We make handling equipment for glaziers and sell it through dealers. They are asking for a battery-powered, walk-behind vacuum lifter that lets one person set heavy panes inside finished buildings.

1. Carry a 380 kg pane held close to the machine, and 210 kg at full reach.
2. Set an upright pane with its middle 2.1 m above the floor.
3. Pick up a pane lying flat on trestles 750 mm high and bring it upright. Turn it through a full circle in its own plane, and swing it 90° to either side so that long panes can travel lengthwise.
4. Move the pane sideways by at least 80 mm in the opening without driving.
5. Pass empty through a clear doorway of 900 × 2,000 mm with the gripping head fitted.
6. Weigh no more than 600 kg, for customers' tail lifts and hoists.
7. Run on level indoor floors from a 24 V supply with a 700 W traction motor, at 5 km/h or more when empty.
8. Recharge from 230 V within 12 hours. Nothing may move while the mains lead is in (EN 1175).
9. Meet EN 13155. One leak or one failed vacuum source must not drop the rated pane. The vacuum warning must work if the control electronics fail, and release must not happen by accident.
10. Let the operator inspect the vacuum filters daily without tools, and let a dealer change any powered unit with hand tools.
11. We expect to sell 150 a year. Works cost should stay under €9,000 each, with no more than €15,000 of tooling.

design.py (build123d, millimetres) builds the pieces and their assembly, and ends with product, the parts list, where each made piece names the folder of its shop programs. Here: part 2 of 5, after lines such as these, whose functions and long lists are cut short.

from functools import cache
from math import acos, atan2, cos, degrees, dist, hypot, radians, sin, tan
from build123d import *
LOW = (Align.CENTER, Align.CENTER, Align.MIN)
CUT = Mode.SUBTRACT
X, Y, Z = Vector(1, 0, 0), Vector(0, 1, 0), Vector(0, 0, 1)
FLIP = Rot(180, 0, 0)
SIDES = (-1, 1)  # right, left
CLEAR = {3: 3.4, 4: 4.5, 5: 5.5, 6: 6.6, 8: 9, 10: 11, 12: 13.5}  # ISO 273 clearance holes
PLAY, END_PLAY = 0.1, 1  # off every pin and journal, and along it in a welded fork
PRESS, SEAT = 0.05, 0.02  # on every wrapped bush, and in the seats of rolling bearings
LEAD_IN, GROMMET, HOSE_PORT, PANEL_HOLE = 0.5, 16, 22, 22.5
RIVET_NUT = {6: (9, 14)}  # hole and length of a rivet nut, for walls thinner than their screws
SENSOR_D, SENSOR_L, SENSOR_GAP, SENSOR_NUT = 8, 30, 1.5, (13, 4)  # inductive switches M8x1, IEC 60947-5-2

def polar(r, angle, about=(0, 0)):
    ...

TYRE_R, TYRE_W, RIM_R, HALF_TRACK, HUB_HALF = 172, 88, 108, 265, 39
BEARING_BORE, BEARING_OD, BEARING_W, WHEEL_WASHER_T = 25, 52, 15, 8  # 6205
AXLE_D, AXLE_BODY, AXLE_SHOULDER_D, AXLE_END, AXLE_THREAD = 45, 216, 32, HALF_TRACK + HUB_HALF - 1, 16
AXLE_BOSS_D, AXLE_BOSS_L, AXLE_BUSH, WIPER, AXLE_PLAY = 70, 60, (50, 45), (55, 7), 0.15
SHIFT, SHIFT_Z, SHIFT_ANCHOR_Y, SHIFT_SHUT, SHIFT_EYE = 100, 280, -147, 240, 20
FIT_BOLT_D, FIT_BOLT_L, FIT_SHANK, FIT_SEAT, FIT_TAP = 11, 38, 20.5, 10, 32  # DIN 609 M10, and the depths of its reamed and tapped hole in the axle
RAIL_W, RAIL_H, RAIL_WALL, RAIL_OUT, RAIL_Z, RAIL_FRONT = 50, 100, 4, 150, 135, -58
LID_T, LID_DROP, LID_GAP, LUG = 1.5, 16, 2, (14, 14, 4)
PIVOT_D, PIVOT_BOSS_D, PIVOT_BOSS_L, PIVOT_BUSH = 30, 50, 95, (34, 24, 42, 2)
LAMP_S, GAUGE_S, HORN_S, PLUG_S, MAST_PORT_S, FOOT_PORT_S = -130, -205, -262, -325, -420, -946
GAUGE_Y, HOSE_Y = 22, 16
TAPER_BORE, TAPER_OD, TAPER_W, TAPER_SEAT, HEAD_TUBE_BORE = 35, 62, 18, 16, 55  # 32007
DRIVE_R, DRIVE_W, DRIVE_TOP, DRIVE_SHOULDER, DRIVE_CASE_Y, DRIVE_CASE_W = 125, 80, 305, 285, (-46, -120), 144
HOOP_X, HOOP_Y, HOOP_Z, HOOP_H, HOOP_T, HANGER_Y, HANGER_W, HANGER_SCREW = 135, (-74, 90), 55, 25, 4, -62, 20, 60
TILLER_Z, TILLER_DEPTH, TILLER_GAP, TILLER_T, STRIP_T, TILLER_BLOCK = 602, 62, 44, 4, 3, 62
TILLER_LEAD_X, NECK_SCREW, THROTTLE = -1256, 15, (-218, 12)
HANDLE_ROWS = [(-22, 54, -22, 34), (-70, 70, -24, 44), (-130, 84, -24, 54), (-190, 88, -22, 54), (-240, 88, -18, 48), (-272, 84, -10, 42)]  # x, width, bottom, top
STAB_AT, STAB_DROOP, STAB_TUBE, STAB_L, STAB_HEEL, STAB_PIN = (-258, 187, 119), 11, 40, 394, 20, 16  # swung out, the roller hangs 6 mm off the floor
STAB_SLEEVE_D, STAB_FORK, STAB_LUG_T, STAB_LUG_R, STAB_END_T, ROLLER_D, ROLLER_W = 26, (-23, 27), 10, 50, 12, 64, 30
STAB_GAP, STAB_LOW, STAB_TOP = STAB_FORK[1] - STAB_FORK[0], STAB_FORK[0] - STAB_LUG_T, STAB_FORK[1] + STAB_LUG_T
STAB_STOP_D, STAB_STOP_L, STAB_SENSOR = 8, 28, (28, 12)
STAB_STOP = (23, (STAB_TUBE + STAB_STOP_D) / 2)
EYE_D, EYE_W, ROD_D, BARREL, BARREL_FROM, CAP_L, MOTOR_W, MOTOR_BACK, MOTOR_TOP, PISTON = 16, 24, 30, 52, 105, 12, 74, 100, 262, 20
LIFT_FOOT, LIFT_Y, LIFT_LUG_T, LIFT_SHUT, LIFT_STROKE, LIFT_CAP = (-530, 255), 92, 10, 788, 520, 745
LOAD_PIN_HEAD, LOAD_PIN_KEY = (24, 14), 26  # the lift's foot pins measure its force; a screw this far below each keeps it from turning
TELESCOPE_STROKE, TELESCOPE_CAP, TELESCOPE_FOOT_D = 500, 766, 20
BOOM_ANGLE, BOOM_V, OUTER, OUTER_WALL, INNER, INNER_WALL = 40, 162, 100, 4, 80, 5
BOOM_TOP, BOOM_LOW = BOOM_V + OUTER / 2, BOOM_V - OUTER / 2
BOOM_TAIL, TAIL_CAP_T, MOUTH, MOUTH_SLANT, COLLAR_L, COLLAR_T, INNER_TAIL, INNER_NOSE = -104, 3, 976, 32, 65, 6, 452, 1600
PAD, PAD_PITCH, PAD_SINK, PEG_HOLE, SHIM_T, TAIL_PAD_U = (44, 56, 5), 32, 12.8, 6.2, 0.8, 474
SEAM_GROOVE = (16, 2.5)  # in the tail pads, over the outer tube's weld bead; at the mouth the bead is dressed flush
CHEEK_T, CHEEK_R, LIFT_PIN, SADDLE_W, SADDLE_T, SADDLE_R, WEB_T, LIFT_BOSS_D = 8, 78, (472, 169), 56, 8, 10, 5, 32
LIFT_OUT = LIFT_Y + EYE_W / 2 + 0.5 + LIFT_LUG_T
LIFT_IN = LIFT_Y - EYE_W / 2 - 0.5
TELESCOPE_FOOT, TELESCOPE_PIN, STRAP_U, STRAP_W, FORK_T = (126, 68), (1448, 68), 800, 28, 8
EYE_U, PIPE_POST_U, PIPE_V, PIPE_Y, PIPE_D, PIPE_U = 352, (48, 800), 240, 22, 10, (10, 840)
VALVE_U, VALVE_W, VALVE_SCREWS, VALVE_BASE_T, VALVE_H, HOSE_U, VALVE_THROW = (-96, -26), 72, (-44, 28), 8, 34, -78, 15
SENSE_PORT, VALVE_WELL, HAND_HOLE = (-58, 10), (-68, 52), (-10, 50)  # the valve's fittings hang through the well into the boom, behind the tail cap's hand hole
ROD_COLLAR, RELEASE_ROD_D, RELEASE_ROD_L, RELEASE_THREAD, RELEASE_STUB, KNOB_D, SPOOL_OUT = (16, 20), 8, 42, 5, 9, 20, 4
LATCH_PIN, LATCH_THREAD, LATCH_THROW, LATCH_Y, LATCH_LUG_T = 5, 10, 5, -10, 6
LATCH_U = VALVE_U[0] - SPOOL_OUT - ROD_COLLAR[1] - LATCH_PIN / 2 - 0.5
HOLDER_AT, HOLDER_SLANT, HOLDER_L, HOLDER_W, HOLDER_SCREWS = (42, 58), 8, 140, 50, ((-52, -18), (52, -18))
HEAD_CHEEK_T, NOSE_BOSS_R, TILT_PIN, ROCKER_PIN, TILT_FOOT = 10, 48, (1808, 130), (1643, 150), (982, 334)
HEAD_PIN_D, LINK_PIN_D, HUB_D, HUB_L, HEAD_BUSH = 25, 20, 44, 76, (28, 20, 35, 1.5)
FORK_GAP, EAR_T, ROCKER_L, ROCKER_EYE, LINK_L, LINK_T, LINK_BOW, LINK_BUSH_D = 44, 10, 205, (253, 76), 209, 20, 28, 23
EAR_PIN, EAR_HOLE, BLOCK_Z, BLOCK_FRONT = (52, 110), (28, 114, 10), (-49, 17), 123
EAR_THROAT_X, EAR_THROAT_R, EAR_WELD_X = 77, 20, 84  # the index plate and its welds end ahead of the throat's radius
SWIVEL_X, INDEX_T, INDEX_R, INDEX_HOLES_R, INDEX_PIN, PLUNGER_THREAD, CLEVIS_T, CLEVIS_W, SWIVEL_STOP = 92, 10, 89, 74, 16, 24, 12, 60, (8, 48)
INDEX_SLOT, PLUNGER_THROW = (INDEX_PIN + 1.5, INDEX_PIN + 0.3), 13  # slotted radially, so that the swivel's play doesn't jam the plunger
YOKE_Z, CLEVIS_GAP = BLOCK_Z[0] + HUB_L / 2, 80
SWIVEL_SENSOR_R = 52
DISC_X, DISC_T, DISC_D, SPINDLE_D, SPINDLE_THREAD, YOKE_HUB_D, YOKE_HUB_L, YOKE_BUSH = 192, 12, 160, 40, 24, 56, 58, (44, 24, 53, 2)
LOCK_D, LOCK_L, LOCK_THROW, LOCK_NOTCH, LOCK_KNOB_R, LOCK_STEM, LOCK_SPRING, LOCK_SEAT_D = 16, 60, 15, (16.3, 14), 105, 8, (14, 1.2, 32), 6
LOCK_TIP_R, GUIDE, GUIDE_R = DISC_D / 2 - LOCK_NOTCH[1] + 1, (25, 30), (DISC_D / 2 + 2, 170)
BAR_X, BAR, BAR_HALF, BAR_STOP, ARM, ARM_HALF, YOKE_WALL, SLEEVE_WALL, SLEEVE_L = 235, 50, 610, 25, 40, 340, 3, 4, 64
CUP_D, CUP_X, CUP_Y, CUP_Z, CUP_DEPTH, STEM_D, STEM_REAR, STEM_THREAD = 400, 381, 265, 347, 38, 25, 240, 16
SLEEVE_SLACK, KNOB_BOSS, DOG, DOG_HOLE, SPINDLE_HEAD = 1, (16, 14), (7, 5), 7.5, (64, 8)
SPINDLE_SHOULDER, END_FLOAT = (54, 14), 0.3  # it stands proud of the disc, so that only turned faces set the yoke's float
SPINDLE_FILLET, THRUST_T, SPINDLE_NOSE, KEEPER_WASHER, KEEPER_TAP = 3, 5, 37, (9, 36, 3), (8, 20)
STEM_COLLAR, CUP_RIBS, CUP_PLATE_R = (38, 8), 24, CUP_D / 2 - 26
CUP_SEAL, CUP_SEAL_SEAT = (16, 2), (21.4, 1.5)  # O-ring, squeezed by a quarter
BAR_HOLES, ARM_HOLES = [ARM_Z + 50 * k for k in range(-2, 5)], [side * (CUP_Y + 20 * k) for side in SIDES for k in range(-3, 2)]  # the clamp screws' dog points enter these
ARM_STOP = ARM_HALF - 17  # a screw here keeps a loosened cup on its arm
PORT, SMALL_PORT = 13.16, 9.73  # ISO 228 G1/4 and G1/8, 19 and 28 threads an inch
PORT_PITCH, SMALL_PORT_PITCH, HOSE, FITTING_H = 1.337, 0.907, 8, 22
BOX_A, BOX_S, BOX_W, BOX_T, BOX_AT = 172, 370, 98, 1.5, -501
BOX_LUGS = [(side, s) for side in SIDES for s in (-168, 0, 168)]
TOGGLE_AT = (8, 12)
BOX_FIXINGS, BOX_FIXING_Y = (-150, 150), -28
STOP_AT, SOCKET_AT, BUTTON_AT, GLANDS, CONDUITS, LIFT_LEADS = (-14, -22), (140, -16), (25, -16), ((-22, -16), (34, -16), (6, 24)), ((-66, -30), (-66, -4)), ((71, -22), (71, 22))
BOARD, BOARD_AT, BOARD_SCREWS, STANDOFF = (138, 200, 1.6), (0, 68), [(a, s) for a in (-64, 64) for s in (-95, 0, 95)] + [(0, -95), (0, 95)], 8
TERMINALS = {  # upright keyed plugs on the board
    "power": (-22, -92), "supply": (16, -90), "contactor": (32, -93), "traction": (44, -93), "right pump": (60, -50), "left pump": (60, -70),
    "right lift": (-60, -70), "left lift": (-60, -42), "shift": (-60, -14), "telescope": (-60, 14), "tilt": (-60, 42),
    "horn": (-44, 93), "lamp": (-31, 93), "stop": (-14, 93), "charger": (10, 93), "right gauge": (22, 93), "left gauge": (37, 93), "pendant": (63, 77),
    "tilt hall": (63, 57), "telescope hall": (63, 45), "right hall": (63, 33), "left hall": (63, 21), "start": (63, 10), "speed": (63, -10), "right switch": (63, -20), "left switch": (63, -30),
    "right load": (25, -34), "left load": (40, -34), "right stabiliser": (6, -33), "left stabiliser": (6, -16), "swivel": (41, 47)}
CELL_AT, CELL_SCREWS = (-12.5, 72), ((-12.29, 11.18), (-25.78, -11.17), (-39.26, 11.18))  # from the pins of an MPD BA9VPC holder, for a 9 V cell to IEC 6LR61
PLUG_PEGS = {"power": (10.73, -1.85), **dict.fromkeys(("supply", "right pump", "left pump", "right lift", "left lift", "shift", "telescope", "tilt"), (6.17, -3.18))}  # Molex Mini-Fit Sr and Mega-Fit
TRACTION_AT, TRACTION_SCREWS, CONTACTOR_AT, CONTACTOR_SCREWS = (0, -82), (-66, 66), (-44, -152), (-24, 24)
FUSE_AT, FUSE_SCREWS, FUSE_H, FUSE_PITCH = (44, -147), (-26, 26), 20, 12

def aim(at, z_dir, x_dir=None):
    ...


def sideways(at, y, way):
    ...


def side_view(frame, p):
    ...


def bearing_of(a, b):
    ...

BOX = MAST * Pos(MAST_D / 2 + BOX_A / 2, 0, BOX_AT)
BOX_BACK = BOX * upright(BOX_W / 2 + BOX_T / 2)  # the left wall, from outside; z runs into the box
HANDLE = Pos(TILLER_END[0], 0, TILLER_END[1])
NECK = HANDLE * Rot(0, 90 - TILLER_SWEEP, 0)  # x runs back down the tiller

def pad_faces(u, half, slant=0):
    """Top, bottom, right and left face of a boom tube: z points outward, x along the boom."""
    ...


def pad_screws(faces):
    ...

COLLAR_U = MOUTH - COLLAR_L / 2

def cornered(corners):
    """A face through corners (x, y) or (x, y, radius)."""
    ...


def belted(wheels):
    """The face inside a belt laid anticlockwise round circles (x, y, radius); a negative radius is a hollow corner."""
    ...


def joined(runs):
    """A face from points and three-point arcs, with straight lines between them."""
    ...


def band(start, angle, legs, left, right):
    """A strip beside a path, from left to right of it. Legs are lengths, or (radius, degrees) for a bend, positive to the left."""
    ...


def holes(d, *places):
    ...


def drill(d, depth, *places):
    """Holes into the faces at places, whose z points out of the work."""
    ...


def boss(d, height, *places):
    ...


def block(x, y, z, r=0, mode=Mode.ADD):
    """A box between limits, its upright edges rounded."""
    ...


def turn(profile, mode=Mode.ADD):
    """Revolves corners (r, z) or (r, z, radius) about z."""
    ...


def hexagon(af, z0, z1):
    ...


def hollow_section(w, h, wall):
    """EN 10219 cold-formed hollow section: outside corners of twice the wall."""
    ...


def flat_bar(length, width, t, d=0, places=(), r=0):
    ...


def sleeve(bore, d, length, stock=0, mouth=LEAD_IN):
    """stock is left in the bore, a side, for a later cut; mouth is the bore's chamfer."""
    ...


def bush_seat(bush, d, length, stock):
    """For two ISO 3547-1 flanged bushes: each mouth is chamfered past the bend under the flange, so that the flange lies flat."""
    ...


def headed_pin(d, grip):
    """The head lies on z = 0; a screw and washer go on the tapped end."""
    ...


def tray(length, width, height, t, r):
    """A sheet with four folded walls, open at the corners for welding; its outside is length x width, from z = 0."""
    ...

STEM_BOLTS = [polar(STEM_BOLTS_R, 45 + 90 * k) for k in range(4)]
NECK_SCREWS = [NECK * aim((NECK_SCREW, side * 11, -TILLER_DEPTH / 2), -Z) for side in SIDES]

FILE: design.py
def make_hoop_hanger():
    r = 5
    with BuildPart() as hanger:
        extrude(Plane.XZ * band((HOOP_X - HOOP_T, HOOP_Z), 90, [DRIVE_SHOULDER - HOOP_Z - r, (r, 90), HOOP_X - HOOP_T - r - HANGER_SCREW + 10], 0, -HOOP_T), HANGER_W / 2, both=True)
        drill(CLEAR[8], HOOP_T, Pos(HANGER_SCREW, 0, DRIVE_SHOULDER + HOOP_T))
        drill(CLEAR[6], HOOP_T, aim((HOOP_X, 0, HOOP_Z + HOOP_H / 2), X))
    return hanger.part


# ---- Stabilisers: the pin leans outward, so that the roller drops as the arm swings out
def stabiliser_lug(height, r):
    back = (STAB_AT[1] - RAIL_OUT + height * sin(radians(STAB_DROOP))) / cos(radians(STAB_DROOP))
    return belted([(-back, r, 0), (-back, -r, 0), (0, 0, r)])


def make_stabiliser_upper_lug():  # notched for the arm swung out and folded; the left one lies upside down
    with BuildPart() as lug:
        with BuildSketch():
            add(stabiliser_lug(STAB_FORK[1], STAB_LUG_R))
            holes(STAB_PIN, (0, 0))
            holes(STAB_STOP_D, STAB_STOP)
            holes(SENSOR_D, STAB_SENSOR)
            with PolarLocations(STAB_LUG_R, 2, -90, 180):
                Rectangle(2 * LOCK_NOTCH[1], LOCK_NOTCH[0], mode=CUT)
        extrude(amount=STAB_LUG_T)
    return lug.part


def make_stabiliser_lower_lug():
    with BuildPart() as lug:
        with BuildSketch():
            add(stabiliser_lug(STAB_LOW, 26))
            holes(STAB_PIN, (0, 0))
        extrude(amount=STAB_LUG_T)
    return lug.part


def make_stabiliser_arm():
    with BuildPart() as arm:
        extrude(Plane.YZ.offset(-STAB_HEEL) * hollow_section(STAB_TUBE, STAB_TUBE, 3), STAB_L + STAB_HEEL)
        drill(STAB_SLEEVE_D, STAB_TUBE, Pos(0, 0, STAB_TUBE / 2))
    return arm.part


def make_stabiliser_guide():  # the rotator's lock, welded along the arm. The drive's whole push of 960 N on the roller puts 9.4 kN on its bolt, 200 MPa in bending
    return make_lock_guide()


def make_stabiliser_sleeve():
    return sleeve(STAB_PIN, STAB_SLEEVE_D - 0.1, STAB_GAP - END_PLAY)


def make_stabiliser_end():
    return flat_bar(STAB_TUBE - 2, STAB_TUBE - 2, STAB_END_T, 12, [(0, 0)], r=5)


def make_stabiliser_pin():
    return headed_pin(STAB_PIN, STAB_GAP + 2 * STAB_LUG_T)


def make_roller():
    r, w = ROLLER_D / 2, ROLLER_W - 0.6
    with BuildPart() as roller:
        turn([(8.1, 0), (r, 0, 4), (r, w, 4), (8.1, w)])
    return roller.part


# ---- Outer boom
def make_outer_boom():
    with BuildPart() as boom:
        extrude(Plane.YZ.offset(BOOM_TAIL) * Pos(0, BOOM_V) * hollow_section(OUTER, OUTER, OUTER_WALL), MOUTH + OUTER - BOOM_TAIL)
        split(bisect_by=Plane((MOUTH, 0, BOOM_V), z_dir=(cos(radians(MOUTH_SLANT)), 0, sin(radians(MOUTH_SLANT)))), keep=Keep.BOTTOM)
        drill(CLEAR[6], OUTER_WALL, *pad_screws(pad_faces(COLLAR_U, OUTER / 2, MOUTH_SLANT)))
        drill(HOSE_PORT, OUTER_WALL, *(Pos(HOSE_U, side * HOSE_Y, BOOM_LOW) * FLIP for side in SIDES))
        drill(VALVE_WELL[1], OUTER_WALL, Pos(VALVE_WELL[0], 0, BOOM_TOP))
    return boom.part


def make_tail_cap():
    return flat_bar(OUTER - 3, OUTER - 3, TAIL_CAP_T, HAND_HOLE[1], [(0, HAND_HOLE[0])], r=7)


def make_collar_side():
    slant = OUTER / 2 * tan(radians(MOUTH_SLANT))
    with BuildPart() as plate:
        with BuildSketch():
            add(cornered([(slant - COLLAR_L / 2, -OUTER / 2), (slant + COLLAR_L / 2, -OUTER / 2), (COLLAR_L / 2 - slant, OUTER / 2), (-slant - COLLAR_L / 2, OUTER / 2)]))
            holes(6, *(polar(side * PAD_PITCH / 2, 90 + MOUTH_SLANT) for side in SIDES))
        extrude(amount=COLLAR_T)
    return plate.part


def make_collar_plate():
    return flat_bar(COLLAR_L, OUTER + 2 * COLLAR_T, COLLAR_T, 6, [(0, side * PAD_PITCH / 2) for side in SIDES])


HOLDER_HOLES = [polar(hypot(*p), bearing_of((0, 0), p) + HOLDER_SLANT, HOLDER_AT) for p in HOLDER_SCREWS]


def make_boom_cheek():
    with BuildPart() as cheek:
        with BuildSketch():
            add(belted([(BOOM_TAIL + 12, BOOM_V - 8, 6), (BOOM_TAIL + 26, 70, 20), (0, 0, CHEEK_R), (266, BOOM_V - 28, 26)]))
            holes(PIVOT_D, (0, 0))
            holes(TELESCOPE_FOOT_D, TELESCOPE_FOOT)
            holes(5, *HOLDER_HOLES)
        extrude(amount=CHEEK_T)
    return cheek.part


def make_saddle():
    r, half = SADDLE_R, LIFT_OUT - SADDLE_T
    leg = BOOM_TOP - r - LIFT_PIN[1] + 26
    with BuildPart() as saddle:
        extrude(Plane.YZ * band((-half, -r - leg), 90, [leg, (r, -90), 2 * (half - r), (r, -90), leg], SADDLE_T, 0), SADDLE_W / 2, both=True)
        fillet(saddle.edges().filter_by(Axis.Y).group_by(Axis.Z)[0], 12)
        drill(EYE_D, 2 * LIFT_OUT, sideways((0, LIFT_PIN[1] - BOOM_TOP), LIFT_OUT, 1))
    return saddle.part


def make_saddle_web():  # braces the saddle's leg against the boom's side
    leg = LIFT_OUT - SADDLE_T
    with BuildPart() as web:
        with BuildSketch():
            add(cornered([(OUTER / 2, -64), (leg, -34), (leg, 0, SADDLE_R), (OUTER / 2, 0)]))
        extrude(amount=WEB_T)
    return web.part


def make_lift_boss():
    length = LIFT_IN - OUTER / 2
    with BuildPart() as stub:
        add(sleeve(12, LIFT_BOSS_D, length))
        drill(EYE_D, LIFT_LUG_T, Pos(0, 0, length))
    return stub.part


def pipe_holes():
    holes(PIPE_D + 0.5, *((side * PIPE_Y, PIPE_V - BOOM_TOP) for side in SIDES))


def make_lifting_eye():
    with BuildPart() as eye:
        with BuildSketch():
            add(belted([(-40, 0, 0), (40, 0, 0), (0, 76, 28)]))
            with Locations((0, 68)):
                SlotOverall(46, 30, rotation=90, mode=CUT)
            pipe_holes()
        extrude(amount=8)
    return eye.part


def make_pipe_post():
    with BuildPart() as post:
        with BuildSketch():
            add(cornered([(-34, 0), (34, 0), (34, 40, 10), (-34, 40, 10)]))
            pipe_holes()
        extrude(amount=5)
    return post.part


def make_valve_base():
    with BuildPart() as base:
        block((BOOM_TAIL + 2, VALVE_U[1]), (-VALVE_W / 2, VALVE_W / 2), (0, VALVE_BASE_T), 4)
        drill(VALVE_WELL[1], VALVE_BASE_T, Pos(VALVE_WELL[0], 0, VALVE_BASE_T))
        drill(5, VALVE_BASE_T, *(Pos(VALVE_SCREWS[0], side * VALVE_SCREWS[1], VALVE_BASE_T) for side in SIDES))
    return base.part


def make_latch_lug():  # on the tail cap, beside the release rod
    cap = BOOM_TAIL - TAIL_CAP_T
    with BuildPart() as lug:
        with BuildSketch():
            add(belted([(cap, BOOM_TOP - 32, 0), (cap, BOOM_TOP, 0), (LATCH_U, SPOOL_Z, 11), (cap - 14, BOOM_TOP - 24, 6)]))
            holes(LATCH_THREAD, (LATCH_U, SPOOL_Z))
        extrude(amount=LATCH_LUG_T)
    return lug.part


def make_release_rod():  # the latch's pin drops in behind the collar, and rides on it while the cups are vented
    (collar, step), r, thread, end, stub = ROD_COLLAR, RELEASE_ROD_D / 2, RELEASE_THREAD / 2, RELEASE_ROD_L, RELEASE_STUB
    with BuildPart() as rod:
        turn([(0, -stub), (thread - LEAD_IN, -stub), (thread, LEAD_IN - stub), (thread, 0), (collar / 2 - LEAD_IN, 0), (collar / 2, LEAD_IN), (collar / 2, step), (r, step), (r, end), (thread, end),
              (thread, end + stub - LEAD_IN), (thread - LEAD_IN, end + stub), (0, end + stub)])
    return rod.part


def make_vacuum_pipe():
    with BuildPart() as pipe:
        with BuildSketch():
            Circle(PIPE_D / 2)
            Circle(PIPE_D / 2 - 1, mode=CUT)
        extrude(amount=PIPE_U[1] - PIPE_U[0])
    return pipe.part


STRAP_BLOCK_H = BOOM_LOW - TELESCOPE_FOOT[1] - BARREL / 2


def make_strap_block():
    with BuildPart() as seat:
        Box(STRAP_W, BARREL, STRAP_BLOCK_H)
        drill(6, BARREL, sideways((0, 0), BARREL / 2, 1))
    return seat.part


def make_actuator_strap():
    r, t, leg = 10, 2, BARREL + STRAP_BLOCK_H - 12
    with BuildPart() as strap:
        extrude(Plane.YZ * band((-BARREL / 2, leg + r - BARREL / 2), -90, [leg, (r, 90), BARREL - 2 * r, (r, 90), leg], 0, -t), STRAP_W / 2, both=True)
        drill(CLEAR[6], BARREL + 2 * t, sideways((0, (BARREL + STRAP_BLOCK_H) / 2), BARREL / 2 + t, 1))
    return strap.part


def make_pendant_holder():
    t, r = 2, 2.5
    with BuildPart() as holder:
        extrude(Plane.YZ * band((0, -32), 90, [32 - r - t, (r + t, 90), HOLDER_W - 2 * r - t, (r, -90), 26], t, 0), HOLDER_L / 2, both=True)
        drill(CLEAR[5], t, *(sideways(p, -t, -1) for p in HOLDER_SCREWS))
    return holder.part


PAD_HOLES = [(0, side * PAD_PITCH / 2) for side in SIDES]


def make_tail_pad():
    with BuildPart() as pad:
        Box(*PAD, align=LOW)
        with Locations(*(Pos(*p, PAD[2]) for p in PAD_HOLES)):
            CounterSinkHole(CLEAR[5] / 2, PAD_SINK / 2, counter_sink_angle=90)
        block((-PAD[0], PAD[0]), (-SEAM_GROOVE[0] / 2, SEAM_GROOVE[0] / 2), (PAD[2] - SEAM_GROOVE[1], PAD[2]), mode=CUT)
    return pad.part


def make_mouth_pad():  # pegged by the tips of the collar's screws; with them out it is changed with the inner boom in place
    return flat_bar(*PAD, PEG_HOLE, PAD_HOLES)


def make_pad_shim():  # picked from 0.3 to 1.5 mm to suit the tubes, for 0.4 mm of play
    return flat_bar(*PAD[:2], SHIM_T, PEG_HOLE, PAD_HOLES)


# ---- Inner boom and tilt linkage
def make_inner_boom():
    with BuildPart() as boom:
        extrude(Plane.YZ.offset(INNER_TAIL) * Pos(0, BOOM_V) * hollow_section(INNER, INNER, INNER_WALL), INNER_NOSE - INNER_TAIL)
        drill(5, INNER_WALL, *pad_screws(pad_faces(TAIL_PAD_U, INNER / 2)))
    return boom.part


def make_head_cheek():
    with BuildPart() as cheek:
        with BuildSketch():
            add(belted([(951, 314, 6), (1374, 296, -12), (1432, 269, -12), (1572, 94, 12), (*TILT_PIN, NOSE_BOSS_R), (1450, 349, 20), (951, 363, 6)]))
            holes(HEAD_PIN_D, TILT_PIN, ROCKER_PIN, TILT_FOOT)
        extrude(amount=HEAD_CHEEK_T)
    return cheek.part


def make_rod_fork():
    (u, v), top = TELESCOPE_PIN, BOOM_V - INNER / 2
    with BuildPart() as fork:
        with BuildSketch():
            add(cornered([(u - 22, v - 24, 14), (INNER_NOSE - 10, v - 24, 12), (INNER_NOSE - 10, top), (INNER_NOSE - 75, top), (INNER_NOSE - 75, v + 28, 8), (u - 22, v + 28, 14)]))
            holes(EYE_D, TELESCOPE_PIN)
        extrude(amount=FORK_T)
    return fork.part


def make_rocker():
    with BuildPart() as rocker:
        with BuildSketch():
            add(belted([(0, 0, 32), (ROCKER_L - 9, 52, 78), (*ROCKER_EYE, 20), (ROCKER_L - 15, 62, -36)]))
            holes(HUB_D + 0.2, (0, 0))
            holes(LINK_PIN_D, (ROCKER_L, 0), ROCKER_EYE)
        extrude(amount=EAR_T)
    return rocker.part


def make_hub(stock=0):
    return bush_seat(HEAD_BUSH, HUB_D, HUB_L, stock)


def make_curved_link():
    with BuildPart() as link:
        with BuildSketch():
            with BuildLine() as bow:
                ThreePointArc((0, 0), (LINK_L / 2, LINK_BOW), (LINK_L, 0))
            SlotArc(bow.wire(), 32)
            with Locations((0, 0), (LINK_L, 0)):
                Circle(22)
            holes(LINK_BUSH_D, (0, 0), (LINK_L, 0))
        extrude(amount=LINK_T)
    return link.part


def make_link_spacer():  # centres the link in the fork
    return eye_spacer(FORK_GAP, LINK_PIN_D, LINK_T)


def make_tilt_ear():  # the rated pane puts 150 MPa in its throat, and 85 where the index plate's weld ends
    low, top = BLOCK_Z
    with BuildPart() as ear:
        with BuildSketch():
            add(belted([(0, 0, 38), (40, low + 10, 10), (BLOCK_FRONT, low, 0), (BLOCK_FRONT, top, 0), (EAR_THROAT_X, top + EAR_THROAT_R, -EAR_THROAT_R), (62, 78, 12), (*EAR_PIN, 22), (*EAR_HOLE[:2], 14),
                        (-30, 80, -46)]))
            holes(HUB_D + 0.2, (0, 0))
            holes(LINK_PIN_D, EAR_PIN)
            holes(EAR_HOLE[2], EAR_HOLE[:2])
        extrude(amount=EAR_T)
    return ear.part


def make_block_front():
    return flat_bar(FORK_GAP, BLOCK_Z[1] - BLOCK_Z[0], 6)


SWIVEL_STOPS = [(-(CLEVIS_W + SWIVEL_STOP[0]) / 2, side * SWIVEL_STOP[1]) for side in SIDES]


def make_index_plate():  # forked at the rear, to pass the ears' throats
    with BuildPart() as plate:
        with BuildSketch():
            add(joined([[polar(INDEX_R, angle) for angle in (-102, 0, 102)], [(-43, 56)], [(-43, -56)]]))
            with Locations((EAR_WELD_X - SWIVEL_X, 0)):
                RectangleRounded(INDEX_R, FORK_W + 8, 4, align=(Align.MAX, Align.CENTER), mode=CUT)
            holes(HUB_D + 0.2, (0, 0))
            holes(SENSOR_D, (SWIVEL_SENSOR_R, 0))
            with PolarLocations(INDEX_HOLES_R, 5, -90, 225):
                SlotOverall(*INDEX_SLOT, mode=CUT)
            holes(SWIVEL_STOP[0], *SWIVEL_STOPS)
        extrude(amount=INDEX_T)
    return plate.part


def clevis_plate(plunger):
    reach = DISC_X - SWIVEL_X
    with BuildPart() as plate:
        with BuildSketch():
            add(belted([(reach, -CLEVIS_W / 2, 0), (reach, CLEVIS_W / 2, 0), (0, 0, CLEVIS_W / 2)]))
            holes(HEAD_PIN_D, (0, 0))
            if plunger:
                holes(PLUNGER_THREAD, (INDEX_HOLES_R, 0))
        extrude(amount=CLEVIS_T)
    return plate.part


def make_clevis_top():
    return clevis_plate(True)


def make_clevis_bottom():
    return clevis_plate(False)


def make_rotator_disc():
    with BuildPart() as disc:
        with BuildSketch():
            Circle(DISC_D / 2)
            holes(SPINDLE_SHOULDER[0] + 0.3, (0, 0))
            with PolarLocations(DISC_D / 2, 8):
                Rectangle(2 * LOCK_NOTCH[1], LOCK_NOTCH[0], mode=CUT)
        extrude(amount=DISC_T)
    return disc.part


YOKE_HUB_AT = SPINDLE_SHOULDER[1] + YOKE_BUSH[3]
SPINDLE_L = YOKE_HUB_AT + YOKE_HUB_L + YOKE_BUSH[3] + END_FLOAT


def make_spindle():
    r, thread, end, (head, rear) = (SPINDLE_D - PLAY) / 2, SPINDLE_THREAD / 2, SPINDLE_L + SPINDLE_NOSE, (SPINDLE_HEAD[0] / 2, -SPINDLE_HEAD[1])
    shoulder, face = SPINDLE_SHOULDER[0] / 2, SPINDLE_SHOULDER[1]
    with BuildPart() as spindle:
        turn([(0, rear), (head - 1, rear), (head, rear + 1), (head, 0), (shoulder, 0), (shoulder, face), (r, face, SPINDLE_FILLET),
              (r, SPINDLE_L - 1), (r - 1, SPINDLE_L), (thread, SPINDLE_L), (thread, end - 2), (thread - 2, end), (0, end)])
        drill(*KEEPER_TAP, Pos(0, 0, end))
    return spindle.part


def make_spindle_washer():  # the nut seats it on the journal's end, and the front bush's flange runs on it
    return ring(SPINDLE_THREAD + 1, SPINDLE_SHOULDER[0], THRUST_T)


# ---- Pins and spacers. At the rated load the link and actuator pins bend at 120 to 280 MPa, so that they bear twice that load without set
def make_pivot_pin():  # its long head stands out on the right of the boom
    r, grip = (PIVOT_D - PLAY) / 2, OUTER + 2 * CHEEK_T
    with BuildPart() as pin:
        turn([(0, -grip), (r - 1, -grip), (r, 1 - grip), (r, 0), (18, 0), (18, 80), (16, 82), (11, 82), (11, 88), (10, 89), (0, 89)])
        drill(10, 25, aim((0, 0, -grip), -Z))
    return pin.part


HEAD_W, FORK_W, ROD_FORK_W = INNER + 2 * HEAD_CHEEK_T, FORK_GAP + 2 * EAR_T, EYE_W + 1 + 2 * FORK_T


def make_head_pin():
    return headed_pin(HEAD_PIN_D, HEAD_W)


def make_swivel_pin():
    return headed_pin(HEAD_PIN_D, CLEVIS_GAP + 2 * CLEVIS_T)


def make_link_pin():
    return headed_pin(LINK_PIN_D, FORK_W)


def make_telescope_rod_pin():
    return headed_pin(EYE_D, ROD_FORK_W)


def make_telescope_foot_pin():
    return headed_pin(TELESCOPE_FOOT_D, OUTER + 2 * CHEEK_T)


def eye_spacer(gap, pin, eye=EYE_W):
    return sleeve(pin + 0.5, pin + 8, (gap - eye - END_PLAY) / 2)


def make_tilt_rod_spacer():
    return eye_spacer(FORK_GAP, LINK_PIN_D)


def make_tilt_foot_spacer():
    return eye_spacer(INNER, HEAD_PIN_D)


def make_telescope_spacer():
    return eye_spacer(OUTER, TELESCOPE_FOOT_D)


# ---- Yoke
BAR_SLEEVE, CUP_SLEEVE = (side + 2 * (SLEEVE_WALL + SLEEVE_SLACK) for side in (BAR, ARM))
DIAGONAL = Vector(-1, 0, -1).normalized()


def corner_reach(side, wall):
    return hypot(side / 2 - 2 * wall, side / 2 - 2 * wall) + 2 * wall


def make_yoke_bar():
    with BuildPart() as bar:
        extrude(hollow_section(BAR, BAR, YOKE_WALL), -BAR_HALF)
        block((-BAR, BAR), (-BAR, BAR), (-16, 0), mode=CUT)
        drill(YOKE_HUB_D, BAR, aim((BAR / 2, 0, 0), X))
        drill(RIVET_NUT[6][0], YOKE_WALL, aim((-BAR / 2, 0, BAR_STOP - BAR_HALF), -X))
        drill(DOG_HOLE, YOKE_WALL, *(aim((-BAR / 2, 0, -s), -X) for s in BAR_HOLES))
    return bar.part


def make_yoke_hub(stock=0):
    return bush_seat(YOKE_BUSH, YOKE_HUB_D, YOKE_HUB_L, stock)


# The rotator's lock lies along z, outward from the spindle, with its knob toward y. A pane gripped 100 mm off centre puts 5.1 kN on its bolt, 110 MPa in bending
LOCK_X = BAR_X - BAR / 2 - GUIDE[0] / 2
LOCK_SEAT_R, LOCK_SLOT = LOCK_TIP_R + LOCK_L + LOCK_SPRING[2] + LOCK_SEAT_D / 2, (LOCK_THROW - 0.4, LOCK_STEM + 0.4)


def make_lock_guide():  # welded along the back of the bar; the ends of its slot stop the knob, which stands out sideways to pass the swivel's plunger
    with BuildPart() as guide:
        block((-GUIDE[0] / 2, GUIDE[0] / 2), (-GUIDE[1] / 2, GUIDE[1] / 2), GUIDE_R)
        drill(LOCK_D, GUIDE_R[1], Pos(0, 0, GUIDE_R[1]))
        drill(LOCK_SEAT_D, GUIDE[1], sideways((0, LOCK_SEAT_R), GUIDE[1] / 2, 1))
        with BuildSketch(Plane.XZ):
            with Locations((0, LOCK_KNOB_R + LOCK_THROW / 2)):
                SlotCenterToCenter(*LOCK_SLOT, rotation=90)
        extrude(amount=-GUIDE[1] / 2, mode=CUT)
    return guide.part


def make_lock_bolt(drilled=True):
    r, tail = (LOCK_D - PLAY) / 2, LOCK_TIP_R + LOCK_L
    with BuildPart() as bolt:
        turn([(0, LOCK_TIP_R), (r - 1.5, LOCK_TIP_R), (r, LOCK_TIP_R + 1.5), (r, tail - LEAD_IN), (r - LEAD_IN, tail), (0, tail)])
        if drilled:
            drill(6, LOCK_D, sideways((0, LOCK_KNOB_R), LOCK_D / 2, 1))
    return bolt.part


def make_lock_spring():
    d, wire, fitted = LOCK_SPRING
    return ring(d - 2 * wire, d, fitted)


def make_bar_sleeve():
    with BuildPart() as tube:
        extrude(hollow_section(BAR_SLEEVE, BAR_SLEEVE, SLEEVE_WALL), SLEEVE_L / 2, both=True)
        drill(KNOB_BOSS[0], SLEEVE_WALL, aim((-BAR_SLEEVE / 2, 0, 0), -X))
    return tube.part


ARM_CORNERS = [DIAGONAL * corner_reach(ARM, YOKE_WALL) + Y * y for y in ARM_HOLES]


def make_cross_arm():
    with BuildPart() as arm:
        extrude(Plane.XZ * hollow_section(ARM, ARM, YOKE_WALL), ARM_HALF, both=True)
        drill(DOG_HOLE, 10, *(aim(corner, DIAGONAL) for corner in ARM_CORNERS))
        drill(RIVET_NUT[6][0], YOKE_WALL, *(aim((-ARM / 2, side * ARM_STOP, 0), -X) for side in SIDES))
    return arm.part


def make_cup_sleeve():
    with BuildPart() as tube:
        extrude(Plane.XZ * hollow_section(CUP_SLEEVE, CUP_SLEEVE, SLEEVE_WALL), SLEEVE_L / 2, both=True)
        drill(KNOB_BOSS[0], 14, aim(DIAGONAL * corner_reach(CUP_SLEEVE, SLEEVE_WALL), DIAGONAL))
    return tube.part


def make_knob_boss():
    return sleeve(10, KNOB_BOSS[0] - 0.1, KNOB_BOSS[1])

STEM_L, STEM_BORES, STEM_STEP = CUP_X - CUP_DEPTH - STEM_REAR, (8, 11.8), 64


def make_cup_stem():  # G1/4 for the hose at the rear, M16 into the cup, which seats on the collar outside its O-ring
    collar, back = STEM_COLLAR[0] / 2, STEM_L - STEM_COLLAR[1]
    r, thread, (narrow, wide) = STEM_D / 2, STEM_THREAD / 2, (d / 2 for d in STEM_BORES)
    with BuildPart() as stem:
        turn([(PORT / 2, 0), (r - 1, 0), (r, 1), (r, back), (collar - 1, back), (collar, back + 1), (collar, STEM_L - LEAD_IN), (collar - LEAD_IN, STEM_L),
              (thread, STEM_L), (thread, STEM_L + 16.5), (thread - 1.5, STEM_L + 18),
              (narrow, STEM_L + 18), (narrow, STEM_STEP + 0.7), (wide, STEM_STEP), (wide, 16), (PORT / 2, 16)])
    return stem.part


# ---- Control box: a tray that opens to the right
BOX_DEPTH = BOX_W


def box_wall(way, along, y):
    """A place outside the box's top (Z), bottom (-Z), front (X) or rear (-X), in the box's frame."""
    return aim((along, y, way.Z * BOX_S / 2) if way.Z else (way.X * BOX_A / 2, y, along), way)


LEAD_PORTS, MAST_PORT = [box_wall(Z, *p) for p in CONDUITS] + [box_wall(-Z, *p) for p in LIFT_LEADS], box_wall(-X, MAST_PORT_S - BOX_AT, 0)


def make_control_box():
    inside = lambda *places: [(BOX.inverse() * BOX_BACK).inverse() * place for place in places]
    with BuildPart() as box:
        add(tray(BOX_A, BOX_S, BOX_DEPTH, BOX_T, BOX_T))
        drill(PANEL_HOLE, BOX_T, *inside(box_wall(Z, *STOP_AT), box_wall(X, *SOCKET_AT), box_wall(X, *BUTTON_AT)))  # IEC 60947-5-1 panel holes
        drill(12.2, BOX_T, *inside(box_wall(X, *TOGGLE_AT)))
        drill(32.5, BOX_T, *inside(*(box_wall(-Z, *p) for p in GLANDS)))
        drill(16.2, BOX_T, *inside(*LEAD_PORTS))
        drill(GROMMET, BOX_T, *inside(MAST_PORT))
        drill(CLEAR[5], BOX_T, *inside(*(box_wall(-X, s, BOX_FIXING_Y) for s in BOX_FIXINGS)))
        drill(4.2, BOX_T, *(Pos(BOARD_AT[0] + a, BOARD_AT[1] + s, BOX_T) for a, s in BOARD_SCREWS))
        drill(CLEAR[4], BOX_T, *(Pos(*p, BOX_T) for p in UNIT_SCREWS))
    return box.part


UNIT_SCREWS = [(at[0] + a, at[1]) for at, pitch in ((TRACTION_AT, TRACTION_SCREWS), (CONTACTOR_AT, CONTACTOR_SCREWS), (FUSE_AT, FUSE_SCREWS)) for a in pitch]
BOX_LID_SCREWS = [(side * (BOX_A / 2 - BOX_T - LUG[0] / 2), s) for side, s in BOX_LUGS]


def make_control_box_lid():
    return flat_bar(BOX_A, BOX_S, BOX_T, CLEAR[4], BOX_LID_SCREWS, r=3)


def make_control_board():
    with BuildPart() as board:
        with BuildSketch():
            Rectangle(*BOARD[:2])
            holes(3.2, *BOARD_SCREWS)
            holes(2.3, *((CELL_AT[0] + x, CELL_AT[1] + y) for x, y in CELL_SCREWS))
            holes(3, *((TERMINALS[name][0] + side * x, TERMINALS[name][1] + y) for name, (x, y) in PLUG_PEGS.items() for side in SIDES))
        extrude(amount=BOARD[2])
    return board.part


# ---- Standard parts
HEXAGONS = {5: (8, 3.5), 6: (10, 4), 8: (13, 5.3), 10: (16, 6.4), 12: (18, 7.5), 16: (24, 10), 24: (36, 0)}  # across flats, head height
BUTTONS = {3: (5.7, 1.65, 2), 4: (7.6, 2.2, 2.5), 5: (9.5, 2.75, 3), 6: (10.5, 3.3, 4), 8: (14, 4.4, 5), 10: (17.5, 5.5, 6)}  # head, height, key
CAPS = {5: (8.5, 4), 6: (10, 5), 10: (16, 8)}  # head, key


def shank(d, length, top=0):
    turn([(0, -length), (d / 2 - 0.1 * d, -length), (d / 2, 0.1 * d - length), (d / 2, top), (0, top)])


def key_socket(af, top, depth):
    extrude(Pos(0, 0, top - depth) * cornered([polar(af / 2 / cos(radians(30)), 60 * k) for k in range(6)]), depth, dir=Z, mode=CUT)


def threaded_rod(d, length):
    with BuildPart() as rod:
        shank(d, length)
    return rod.part


@cache
def hex_bolt(d, length):
    with BuildPart() as bolt:
        shank(d, length)
        hexagon(HEXAGONS[d][0], 0, HEXAGONS[d][1])
    return bolt.part


def fit_bolt():
    with BuildPart() as bolt:
        add(hex_bolt(10, FIT_BOLT_L))
        shank(FIT_BOLT_D, FIT_SHANK)
    return bolt.part


@cache
def button_screw(d, length):
    head, height, key = BUTTONS[d]
    with BuildPart() as screw:
        shank(d, length)
        turn([(0, 0), (head / 2, 0), (head / 2, 0.2 * height), (0.42 * head, 0.55 * height), (0.22 * head + key / 6, height), (0, height)])
        key_socket(key, height, 0.6 * height)
    return screw.part


@cache
def cap_screw(d, length):
    head, key = CAPS[d]
    with BuildPart() as screw:
        shank(d, length)
        Cylinder(head / 2, d, align=LOW)
        key_socket(key, d, 0.55 * d)
    return screw.part


@cache
def countersunk_screw(d, length):
    with BuildPart() as screw:
        turn([(0, -length), (0.4 * d, -length), (d / 2, 0.1 * d - length), (d / 2, -0.62 * d), (1.12 * d, 0), (0, 0)])
        key_socket(d * 2 / 3, 0, 0.4 * d)
    return screw.part


@cache
def shoulder_screw(d, length):
    thread, run, head, height = {12: (10, 16, 18, 9), 16: (12, 18, 24, 11)}[d]
    with BuildPart() as screw:
        shank(thread, length + run, -length)
        turn([(0, -length), (d / 2 - 0.03, -length), (d / 2 - 0.03, 0), (head / 2, 0), (head / 2, height - 1), (head / 2 - 1, height), (0, height)])
        key_socket(d / 2, height, 6)
    return screw.part


@cache
def lock_nut(d):
    body, height = {6: (5.2, 6.9), 12: (10.8, 14.4), 24: (21.5, 28.7)}[d]
    af = HEXAGONS[d][0]
    with BuildPart() as nut:
        hexagon(af, 0, body)
        turn([(0, body), (0.47 * af, body), (0.4 * af, height), (0, height)])
        drill(d, height, Pos(0, 0, height))
    return nut.part


@cache
def ring(bore, d, t):
    with BuildPart() as washer:
        Cylinder(d / 2, t, align=LOW)
        drill(bore, t, Pos(0, 0, t))
    return washer.part


def o_ring(bore, cord):
    with BuildPart() as seal:
        Torus((bore + cord) / 2, cord / 2)
    return seal.part


@cache
def rivet_nut(m):  # flush with the face on z = 0; without the bulge that setting raises behind the wall
    hole, length = RIVET_NUT[m]
    with BuildPart() as nut:
        boss(hole, length, Pos(0, 0, -length))
        drill(m + 0.6, length - m - 1, Location())
        drill(m, length, Location())
    return nut.part


@cache
def grooved_pin(d, length):  # ISO 8740; without its three grooves
    with BuildPart() as pin:
        turn([(0, 0), (0.4 * d, 0), (d / 2, 0.1 * d), (d / 2, length - 0.1 * d), (0.4 * d, length), (0, length)])
    return pin.part


def make_wiper():  # its lip points to +z
    lip, (d, height) = (AXLE_D - AXLE_PLAY) / 2, WIPER
    with BuildPart() as wiper:
        turn([(lip + 1, 0), (d / 2, 0), (d / 2, height), (lip + 2, height), (lip, height), (lip, height - 1), (lip + 1, height - 3)])
    return wiper.part


def make_taper_cone():  # with its rollers and sealing lip; the large face is on z = 0
    with BuildPart() as cone:
        turn([(TAPER_BORE / 2, 0), (25, 0), (25, 2.5), (30.5, 3), (30.5, 4), (28.5, 4), (25.5, TAPER_W - 1), (22, TAPER_W - 1), (TAPER_BORE / 2, TAPER_W - 1)])
    return cone.part


def make_taper_cup():
    with BuildPart() as cup:
        turn([(28.5, 4), (TAPER_OD / 2, 4), (TAPER_OD / 2, TAPER_W), (25.5, TAPER_W), (25.5, TAPER_W - 1)])
    return cup.part


def make_stem_nut():  # GUK M35x1.5
    with BuildPart() as nut:
        turn([(TAPER_BORE / 2, 0), (25, 0), (25, 7), (22, 8), (22, 11), (TAPER_BORE / 2, 11)])
        with PolarLocations(25, 4):
            Box(5, 6, 16, mode=CUT)
    return nut.part


# ---- Bought units
def make_wheel_rim():
    seat, w = (BEARING_OD - SEAT) / 2, HUB_HALF
    half = [(seat - 3, w - BEARING_W), (seat, w - BEARING_W), (seat, w), (31, w), (31, 34), (52, 33, 14), (66, 14, 8), (82, 12, 5), (86, 17, 3), (RIM_R - 7, 17, 5), (RIM_R - 3, 40, 3), (RIM_R + 6, 43, 2),
            (RIM_R + 6, 39), (RIM_R, 37)]
    with BuildPart() as rim:
        turn(half + [(p[0], -p[1], *p[2:]) for p in half[::-1]])
        turn([(31, -30), (50, -30), (63, -10), (RIM_R - 4, -10), (RIM_R - 4, 10), (63, 10), (50, 30), (31, 30)], mode=CUT)
        drill(6, 8, Pos(75, 0, 16))
    return rim.part


def make_tyre():
    w = TYRE_W / 2
    half = [(RIM_R, 37), (RIM_R + 6, 39), (RIM_R + 7, 39), (RIM_R + 12, w, 10), (TYRE_R - 20, w, 30), (TYRE_R - 12, w - 3), (TYRE_R - 12, w - 6), (TYRE_R - 9, w - 6), (TYRE_R - 9, w - 4), (TYRE_R, w - 10, 6)]
    with BuildPart() as tyre:
        turn(half + [(p[0], -p[1], *p[2:]) for p in half[::-1]])
    return tyre.part


def make_drive_housing():  # ribbed gear case with a screwed lid, motor through the wheel's hub, brake under the round cap, and the brake's release knob
    (inner, outer), half = DRIVE_CASE_Y, DRIVE_CASE_W / 2
    with BuildPart() as housing:
        block((-half, half), (outer, inner), (DRIVE_R, DRIVE_SHOULDER), 10)
        for z in range(188, 262, 14):
            block((-half - 1, half + 1), (outer - 1, outer + 9), (z, z + 8), mode=CUT)
        hub = sideways((0, DRIVE_R), inner, -1)
        revolve(hub * (Plane.XZ * cornered([(0, -DRIVE_W - 10), (60, -DRIVE_W - 10), (60, 0), (100, 0), (100, 22, 8), (74, 34), (74, 78, 6), (56, 78), (54, 110, 10), (0, 110)])), Axis((0, 0, DRIVE_R), Y))
        boss(12, 6, *(hub * Pos(*polar(64, angle), 77) for angle in (45, 135, 225, 315)))
        boss(140, DRIVE_TOP - 260, Pos(0, 0, 260))
        block((-half - 2, half + 2), (outer - 2, inner), (DRIVE_SHOULDER - 16, DRIVE_SHOULDER), 12)
        boss(10, 5, *(Pos(side * 48, outer + 12, DRIVE_SHOULDER) for side in SIDES))
        boss(12, 24, Pos(0, -98, DRIVE_SHOULDER))
        boss(40, 14, Pos(0, -98, DRIVE_SHOULDER + 24))
        drill(10, 24, *(Pos(*p, DRIVE_TOP) for p in STEM_BOLTS))
        drill(8, 18, *(Pos(side * HANGER_SCREW, HANGER_Y, DRIVE_SHOULDER) for side in SIDES))
    return housing.part


def make_drive_wheel():
    w = DRIVE_W / 2
    half = [(60.05, w), (104, w), (104, w - 3), (108, w - 3), (108, w), (DRIVE_R, w, 10)]
    with BuildPart() as wheel:
        turn(half + [(p[0], -p[1], *p[2:]) for p in half[::-1]])
    return wheel.part


HANDLE_SEAM, THROTTLE_Y, GRIP_D = 6, (40, 76), 30


@cache
def handle_shell():
    with BuildPart() as shell:
        loft([Plane.YZ.offset(x) * cornered([(side * w / 2, z, 0.3 * (top - low)) for side, z in ((-1, low), (1, low), (1, top), (-1, top))]) for x, w, low, top in HANDLE_ROWS])
        drill(66, 20, *(sideways(THROTTLE, side * (THROTTLE_Y[0] + 20), side) for side in SIDES))
    return shell.part


def make_tiller_head():
    neck, depth = HANDLE.inverse() * NECK, TILLER_DEPTH / 2 - STRIP_T
    with BuildPart() as head:
        add(handle_shell())
        split(bisect_by=Plane.XY.offset(HANDLE_SEAM), keep=Keep.BOTTOM)
        tail = [side_view(neck, p) for p in ((30, -depth), (30, depth - 0.5), (-1, depth - 0.5))]
        extrude(Plane.XZ * cornered([*tail, (HANDLE_ROWS[0][0], 30), (HANDLE_ROWS[0][0], 0), (-40, 0), (-40, -18), side_view(neck, (-1, -depth))]), TILLER_GAP / 2 - 0.2, both=True)
        for side in SIDES:
            path = Spline((THROTTLE[0], side * THROTTLE_Y[1], THROTTLE[1]), (-212, side * 135, 0), (-170, side * 172, -14), (-110, side * 130, -15), (-62, side * 14, -10),
                          tangents=((0, side, 0), (0.3, -side, 0)), mode=Mode.PRIVATE)
            sweep(Plane(path @ 0, z_dir=path % 0) * Face(Wire.make_circle(GRIP_D / 2)), path)
        drill(6, 16, *(HANDLE.inverse() * place * Pos(0, 0, -STRIP_T) for place in NECK_SCREWS))
    return head.part


def make_tiller_cover():
    with BuildPart() as cover:
        add(handle_shell())
        split(bisect_by=Plane.XY.offset(HANDLE_SEAM))
    return cover.part


def make_throttle():
    width = THROTTLE_Y[1] - THROTTLE_Y[0]
    with BuildPart() as wing:
        turn([(0, 0), (31, 0), (31, 14, 3), (27, 18, 3), (30, width, 4), (0, width)])
        extrude(Pos(0, 0, 5) * belted([(0, 12, 18), (-50, 26, 6)]), width - 10, dir=Z)
    return wing.part


def make_belly_button():
    with BuildPart() as pad:
        extrude(Plane.XZ * cornered([(0, -8), (0, 40), (-24, 36, 10), (-24, -4, 10)]), 32, both=True)
    return pad.part


def actuator_motor(eye):  # foot eye at the origin, tube along z, motor on the -x side
    half = MOTOR_W / 2
    with BuildPart() as motor:
        block((-MOTOR_BACK, 35), (-half, half), (30, BARREL_FROM), 26)
        fillet(motor.edges().group_by(Axis.Z)[0], 8)
        block((-MOTOR_BACK, -BARREL / 2 - 1), (-half, half), (BARREL_FROM, MOTOR_TOP), 26)
        fillet(motor.edges().group_by(Axis.Z)[-1], 8)
        block((-MOTOR_BACK - 1, 36), (-half - 0.5, half + 0.5), (48, 52), 26)
        block((-45, BARREL / 2 + 4), (-BARREL / 2 - 4, BARREL / 2 + 4), (MOTOR_TOP - 22, MOTOR_TOP - 10), 14)
        block((-BARREL / 2, BARREL / 2), (-BARREL / 2, BARREL / 2), (BARREL_FROM, MOTOR_TOP), 10, mode=CUT)
        boss(16, 16, Pos(*MOTOR_LEAD[:2], MOTOR_TOP))
        boss(9, 2, *(sideways((-62, 41), side * (half - 1), side) for side in SIDES), *(Pos(-78, side * 14, MOTOR_TOP) for side in SIDES))
        extrude(Plane.XZ * belted([(16, 31, 0), (-16, 31, 0), (0, 0, eye / 2 + 8)]), EYE_W / 2, both=True)
        drill(eye, EYE_W, sideways((0, 0), EYE_W / 2, 1))
    return motor.part


MOTOR_LEAD = (-56, 0, MOTOR_TOP + 16)


def actuator_tube(cap, stroke):
    with BuildPart() as tube:
        with BuildSketch(Plane.XY.offset(BARREL_FROM)):
            RectangleRounded(BARREL, BARREL, 10)
            for x in (-11, 11):
                for side in SIDES:
                    add(cornered([(x - 4, side * BARREL / 2), (x, side * (BARREL / 2 - 0.9)), (x + 4, side * BARREL / 2)]), mode=CUT)
        extrude(amount=cap - CAP_L - BARREL_FROM)
        drill(38, stroke + PISTON, Pos(0, 0, cap - CAP_L))
    return tube.part


def make_actuator_cap():
    with BuildPart() as cap:
        block((-BARREL / 2 - 2, BARREL / 2 + 2), (-BARREL / 2 - 2, BARREL / 2 + 2), (0, CAP_L), 11)
        chamfer(cap.edges().group_by(Axis.Z)[-1], 2)
        drill(ROD_D + 0.1, CAP_L, Pos(0, 0, CAP_L))
    return cap.part


def actuator_rod(shut, cap, stroke, eye=EYE_D):  # eye at the origin; its guide piston meets the ends of the bore
    tail = cap - CAP_L - stroke - PISTON - shut
    with BuildPart() as rod:
        turn([(0, tail), (18.95, tail), (18.95, tail + PISTON), (ROD_D / 2, tail + PISTON), (ROD_D / 2, 15, 6), (0, 15)])
        for side in SIDES:
            block((-ROD_D, ROD_D), sorted((side * EYE_W / 2, side * ROD_D)), (-40, 20), mode=CUT)
        if eye > EYE_D:
            boss(eye + 16, EYE_W, sideways((0, 0), -EYE_W / 2, 1))
        drill(eye, EYE_W, sideways((0, 0), EYE_W / 2, 1))
    return rod.part


def make_shift_actuator():
    with BuildPart() as case:
        block((-72, 22), (-22, 22), (20, 62), 16)
        boss(42, SHIFT_SHUT - 42, Pos(0, 0, 20))
        boss(44, 80, Pos(-48, 0, 62))
        extrude(Plane.XZ * belted([(12, 21, 0), (-12, 21, 0), (0, 0, 12)]), SHIFT_EYE / 2 - 0.2, both=True)
        drill(12, SHIFT_EYE, sideways((0, 0), SHIFT_EYE / 2, 1))
        drill(20, 8, Pos(0, 0, SHIFT_SHUT - 22))
        drill(26, SHIFT + 12, Pos(0, 0, SHIFT_SHUT - 30))
    return case.part


def make_shift_rod():
    tail, r = -30 - SHIFT - 12, SHIFT_EYE / 2 - 0.05
    with BuildPart() as rod:
        turn([(0, tail), (12.95, tail), (12.95, tail + 12), (r, tail + 12), (r, 12, 4), (0, 12)])
        for side in SIDES:
            block((-12, 12), sorted((side * (SHIFT_EYE / 2 - 0.2), side * 12)), (-18, 14), mode=CUT)
        drill(12, SHIFT_EYE, sideways((0, 0), SHIFT_EYE / 2, 1))
    return rod.part


def plunger_body(pin, thread, reach, height, throw):
    """An index plunger, screwed through a plate whose face is z = 0."""
    with BuildPart() as body:
        boss(thread, reach, Pos(0, 0, -reach))
        hexagon(thread + 3, 0, thread / 3)
        boss(thread - 1, height, Location())
        drill(pin + 0.1, height + reach, Pos(0, 0, height))
        drill(pin + 2.2, throw + 3, Pos(0, 0, throw + 6))
    return body.part


def plunger_stem(pin, tip, height):
    r = pin / 2
    return [(0, -tip), (r - LEAD_IN, -tip), (r, LEAD_IN - tip), (r, 3), (r + 1, 3), (r + 1, 6), (r, 6), (r, height)]


PLUNGER_H, LATCH_H = 28, 16


def make_plunger_pin():  # with the pane alongside and lying flat it bears 15 kN, 260 MPa in bending
    with BuildPart() as pin:
        turn([*plunger_stem(INDEX_PIN, CLEVIS_T + CLEVIS_GAP / 2 - HUB_L / 2 + INDEX_T - 0.5, PLUNGER_H), (11, PLUNGER_H), (11, PLUNGER_H + 10), (16, PLUNGER_H + 12), (16, PLUNGER_H + 22, 3), (0, PLUNGER_H + 22)])
    return pin.part


def make_latch_pin():  # its pull ring hangs toward -y
    with BuildPart() as pin:
        turn([*plunger_stem(LATCH_PIN, LATCH_LUG_T - LATCH_Y - RELEASE_ROD_D / 2 - 0.3, LATCH_H), (4, LATCH_H), (4, LATCH_H + 8), (0, LATCH_H + 8)])
        with Locations((0, -12, LATCH_H + 4.5)):
            Torus(12, 1.25)
    return pin.part


def make_lock_knob():  # its stem bears on the bolt, at z = 0
    with BuildPart() as knob:
        shank(6, 12)
        turn([(0, 0), (LOCK_STEM / 2, 0), (LOCK_STEM / 2, 28), (8, 28), (8, 42, 2), (0, 42)])
    return knob.part


def make_load_pin():  # the head lies on z = 0, and its flag points to -x
    (head, height), grip = LOAD_PIN_HEAD, LIFT_OUT - LIFT_IN + LIFT_LUG_T
    with BuildPart() as pin:
        shank(12, grip + 18, -grip)
        turn([(0, -grip), (EYE_D / 2 - 0.03, -grip), (EYE_D / 2 - 0.03, 0), (head / 2, 0), (head / 2, height - 1), (head / 2 - 1, height), (0, height)])
        block((-LOAD_PIN_KEY - 7, 0), (-7, 7), (0, 3), 4)
        drill(CLEAR[5], 3, Pos(-LOAD_PIN_KEY, 0, 3))
    return pin.part


def make_cup_plate():  # the stem's shoulder lies on z = 0
    with BuildPart() as plate:
        turn([(STEM_THREAD / 2 + 0.25, 0), (24, 0), (28, 12, 4), (CUP_PLATE_R, 20), (CUP_PLATE_R, 24), (4, 24), (4, 21), (STEM_THREAD / 2, 21), (STEM_THREAD / 2, 4), (STEM_THREAD / 2 + 0.25, 4)])
        drill(*CUP_SEAL_SEAT, FLIP)
    return plate.part


def make_cup_rubber():
    r, face = CUP_D / 2, CUP_DEPTH - 4
    rings = [(at, face - 1.2 * (k % 2)) for k, at in enumerate(range(CUP_D // 2 - 19, 16, -6))]
    with BuildPart() as pad:
        turn([(11, 24), (CUP_PLATE_R, 24), (CUP_PLATE_R, 20), (CUP_PLATE_R + 4, 21), (r, CUP_DEPTH - 2.5), (r, CUP_DEPTH), (r - 3, CUP_DEPTH), (r - 14, face - 1), *rings, (11, face)])
        with Locations((0, 0, face)), PolarLocations((r + 6) / 2, CUP_RIBS):
            Box(r - 46, 2, 3, mode=CUT)
    return pad.part


DOG_POINT = [(0, -DOG[1]), (DOG[0] / 2 - LEAD_IN, -DOG[1]), (DOG[0] / 2, LEAD_IN - DOG[1]), (DOG[0] / 2, 0), (5, 0)]  # of an M10 screw whose shoulder is on z = 0


def make_sleeve_bolt():  # DIN 561 M10x25
    with BuildPart() as bolt:
        turn([*DOG_POINT, (5, 20), (0, 20)])
        hexagon(13, 20, 27)
    return bolt.part


def make_star_knob():
    with BuildPart() as knob:
        turn([*DOG_POINT, (5, 28), (10, 28), (11, 40), (26, 43), (26, 56, 4), (0, 58)])
        with PolarLocations(30, 7):
            Cylinder(7, 70, align=LOW, mode=CUT)
    return knob.part


def tube_plug(side):
    with BuildPart() as plug:
        block((-side / 2, side / 2), (-side / 2, side / 2), (0, 3), 2 * YOKE_WALL)
        inner = side / 2 - YOKE_WALL
        block((-inner, inner), (-inner, inner), (-12, 0), YOKE_WALL)
        block((3 - inner, inner - 3), (3 - inner, inner - 3), (-12, 0), 2, mode=CUT)
    return plug.part


def hose_fitting(port, stub, hose, bore):
    """A stub with a hexagon, a neck and its union nut."""
    with BuildPart() as fitting:
        boss(port, stub, Pos(0, 0, -stub))
        hexagon(2 * hose, 0, 6)
        boss(hose + 4, 4, Pos(0, 0, 6))
        hexagon(2 * hose - 2, 10, FITTING_H)
        drill(bore, FITTING_H + stub, Pos(0, 0, FITTING_H))
    return fitting.part
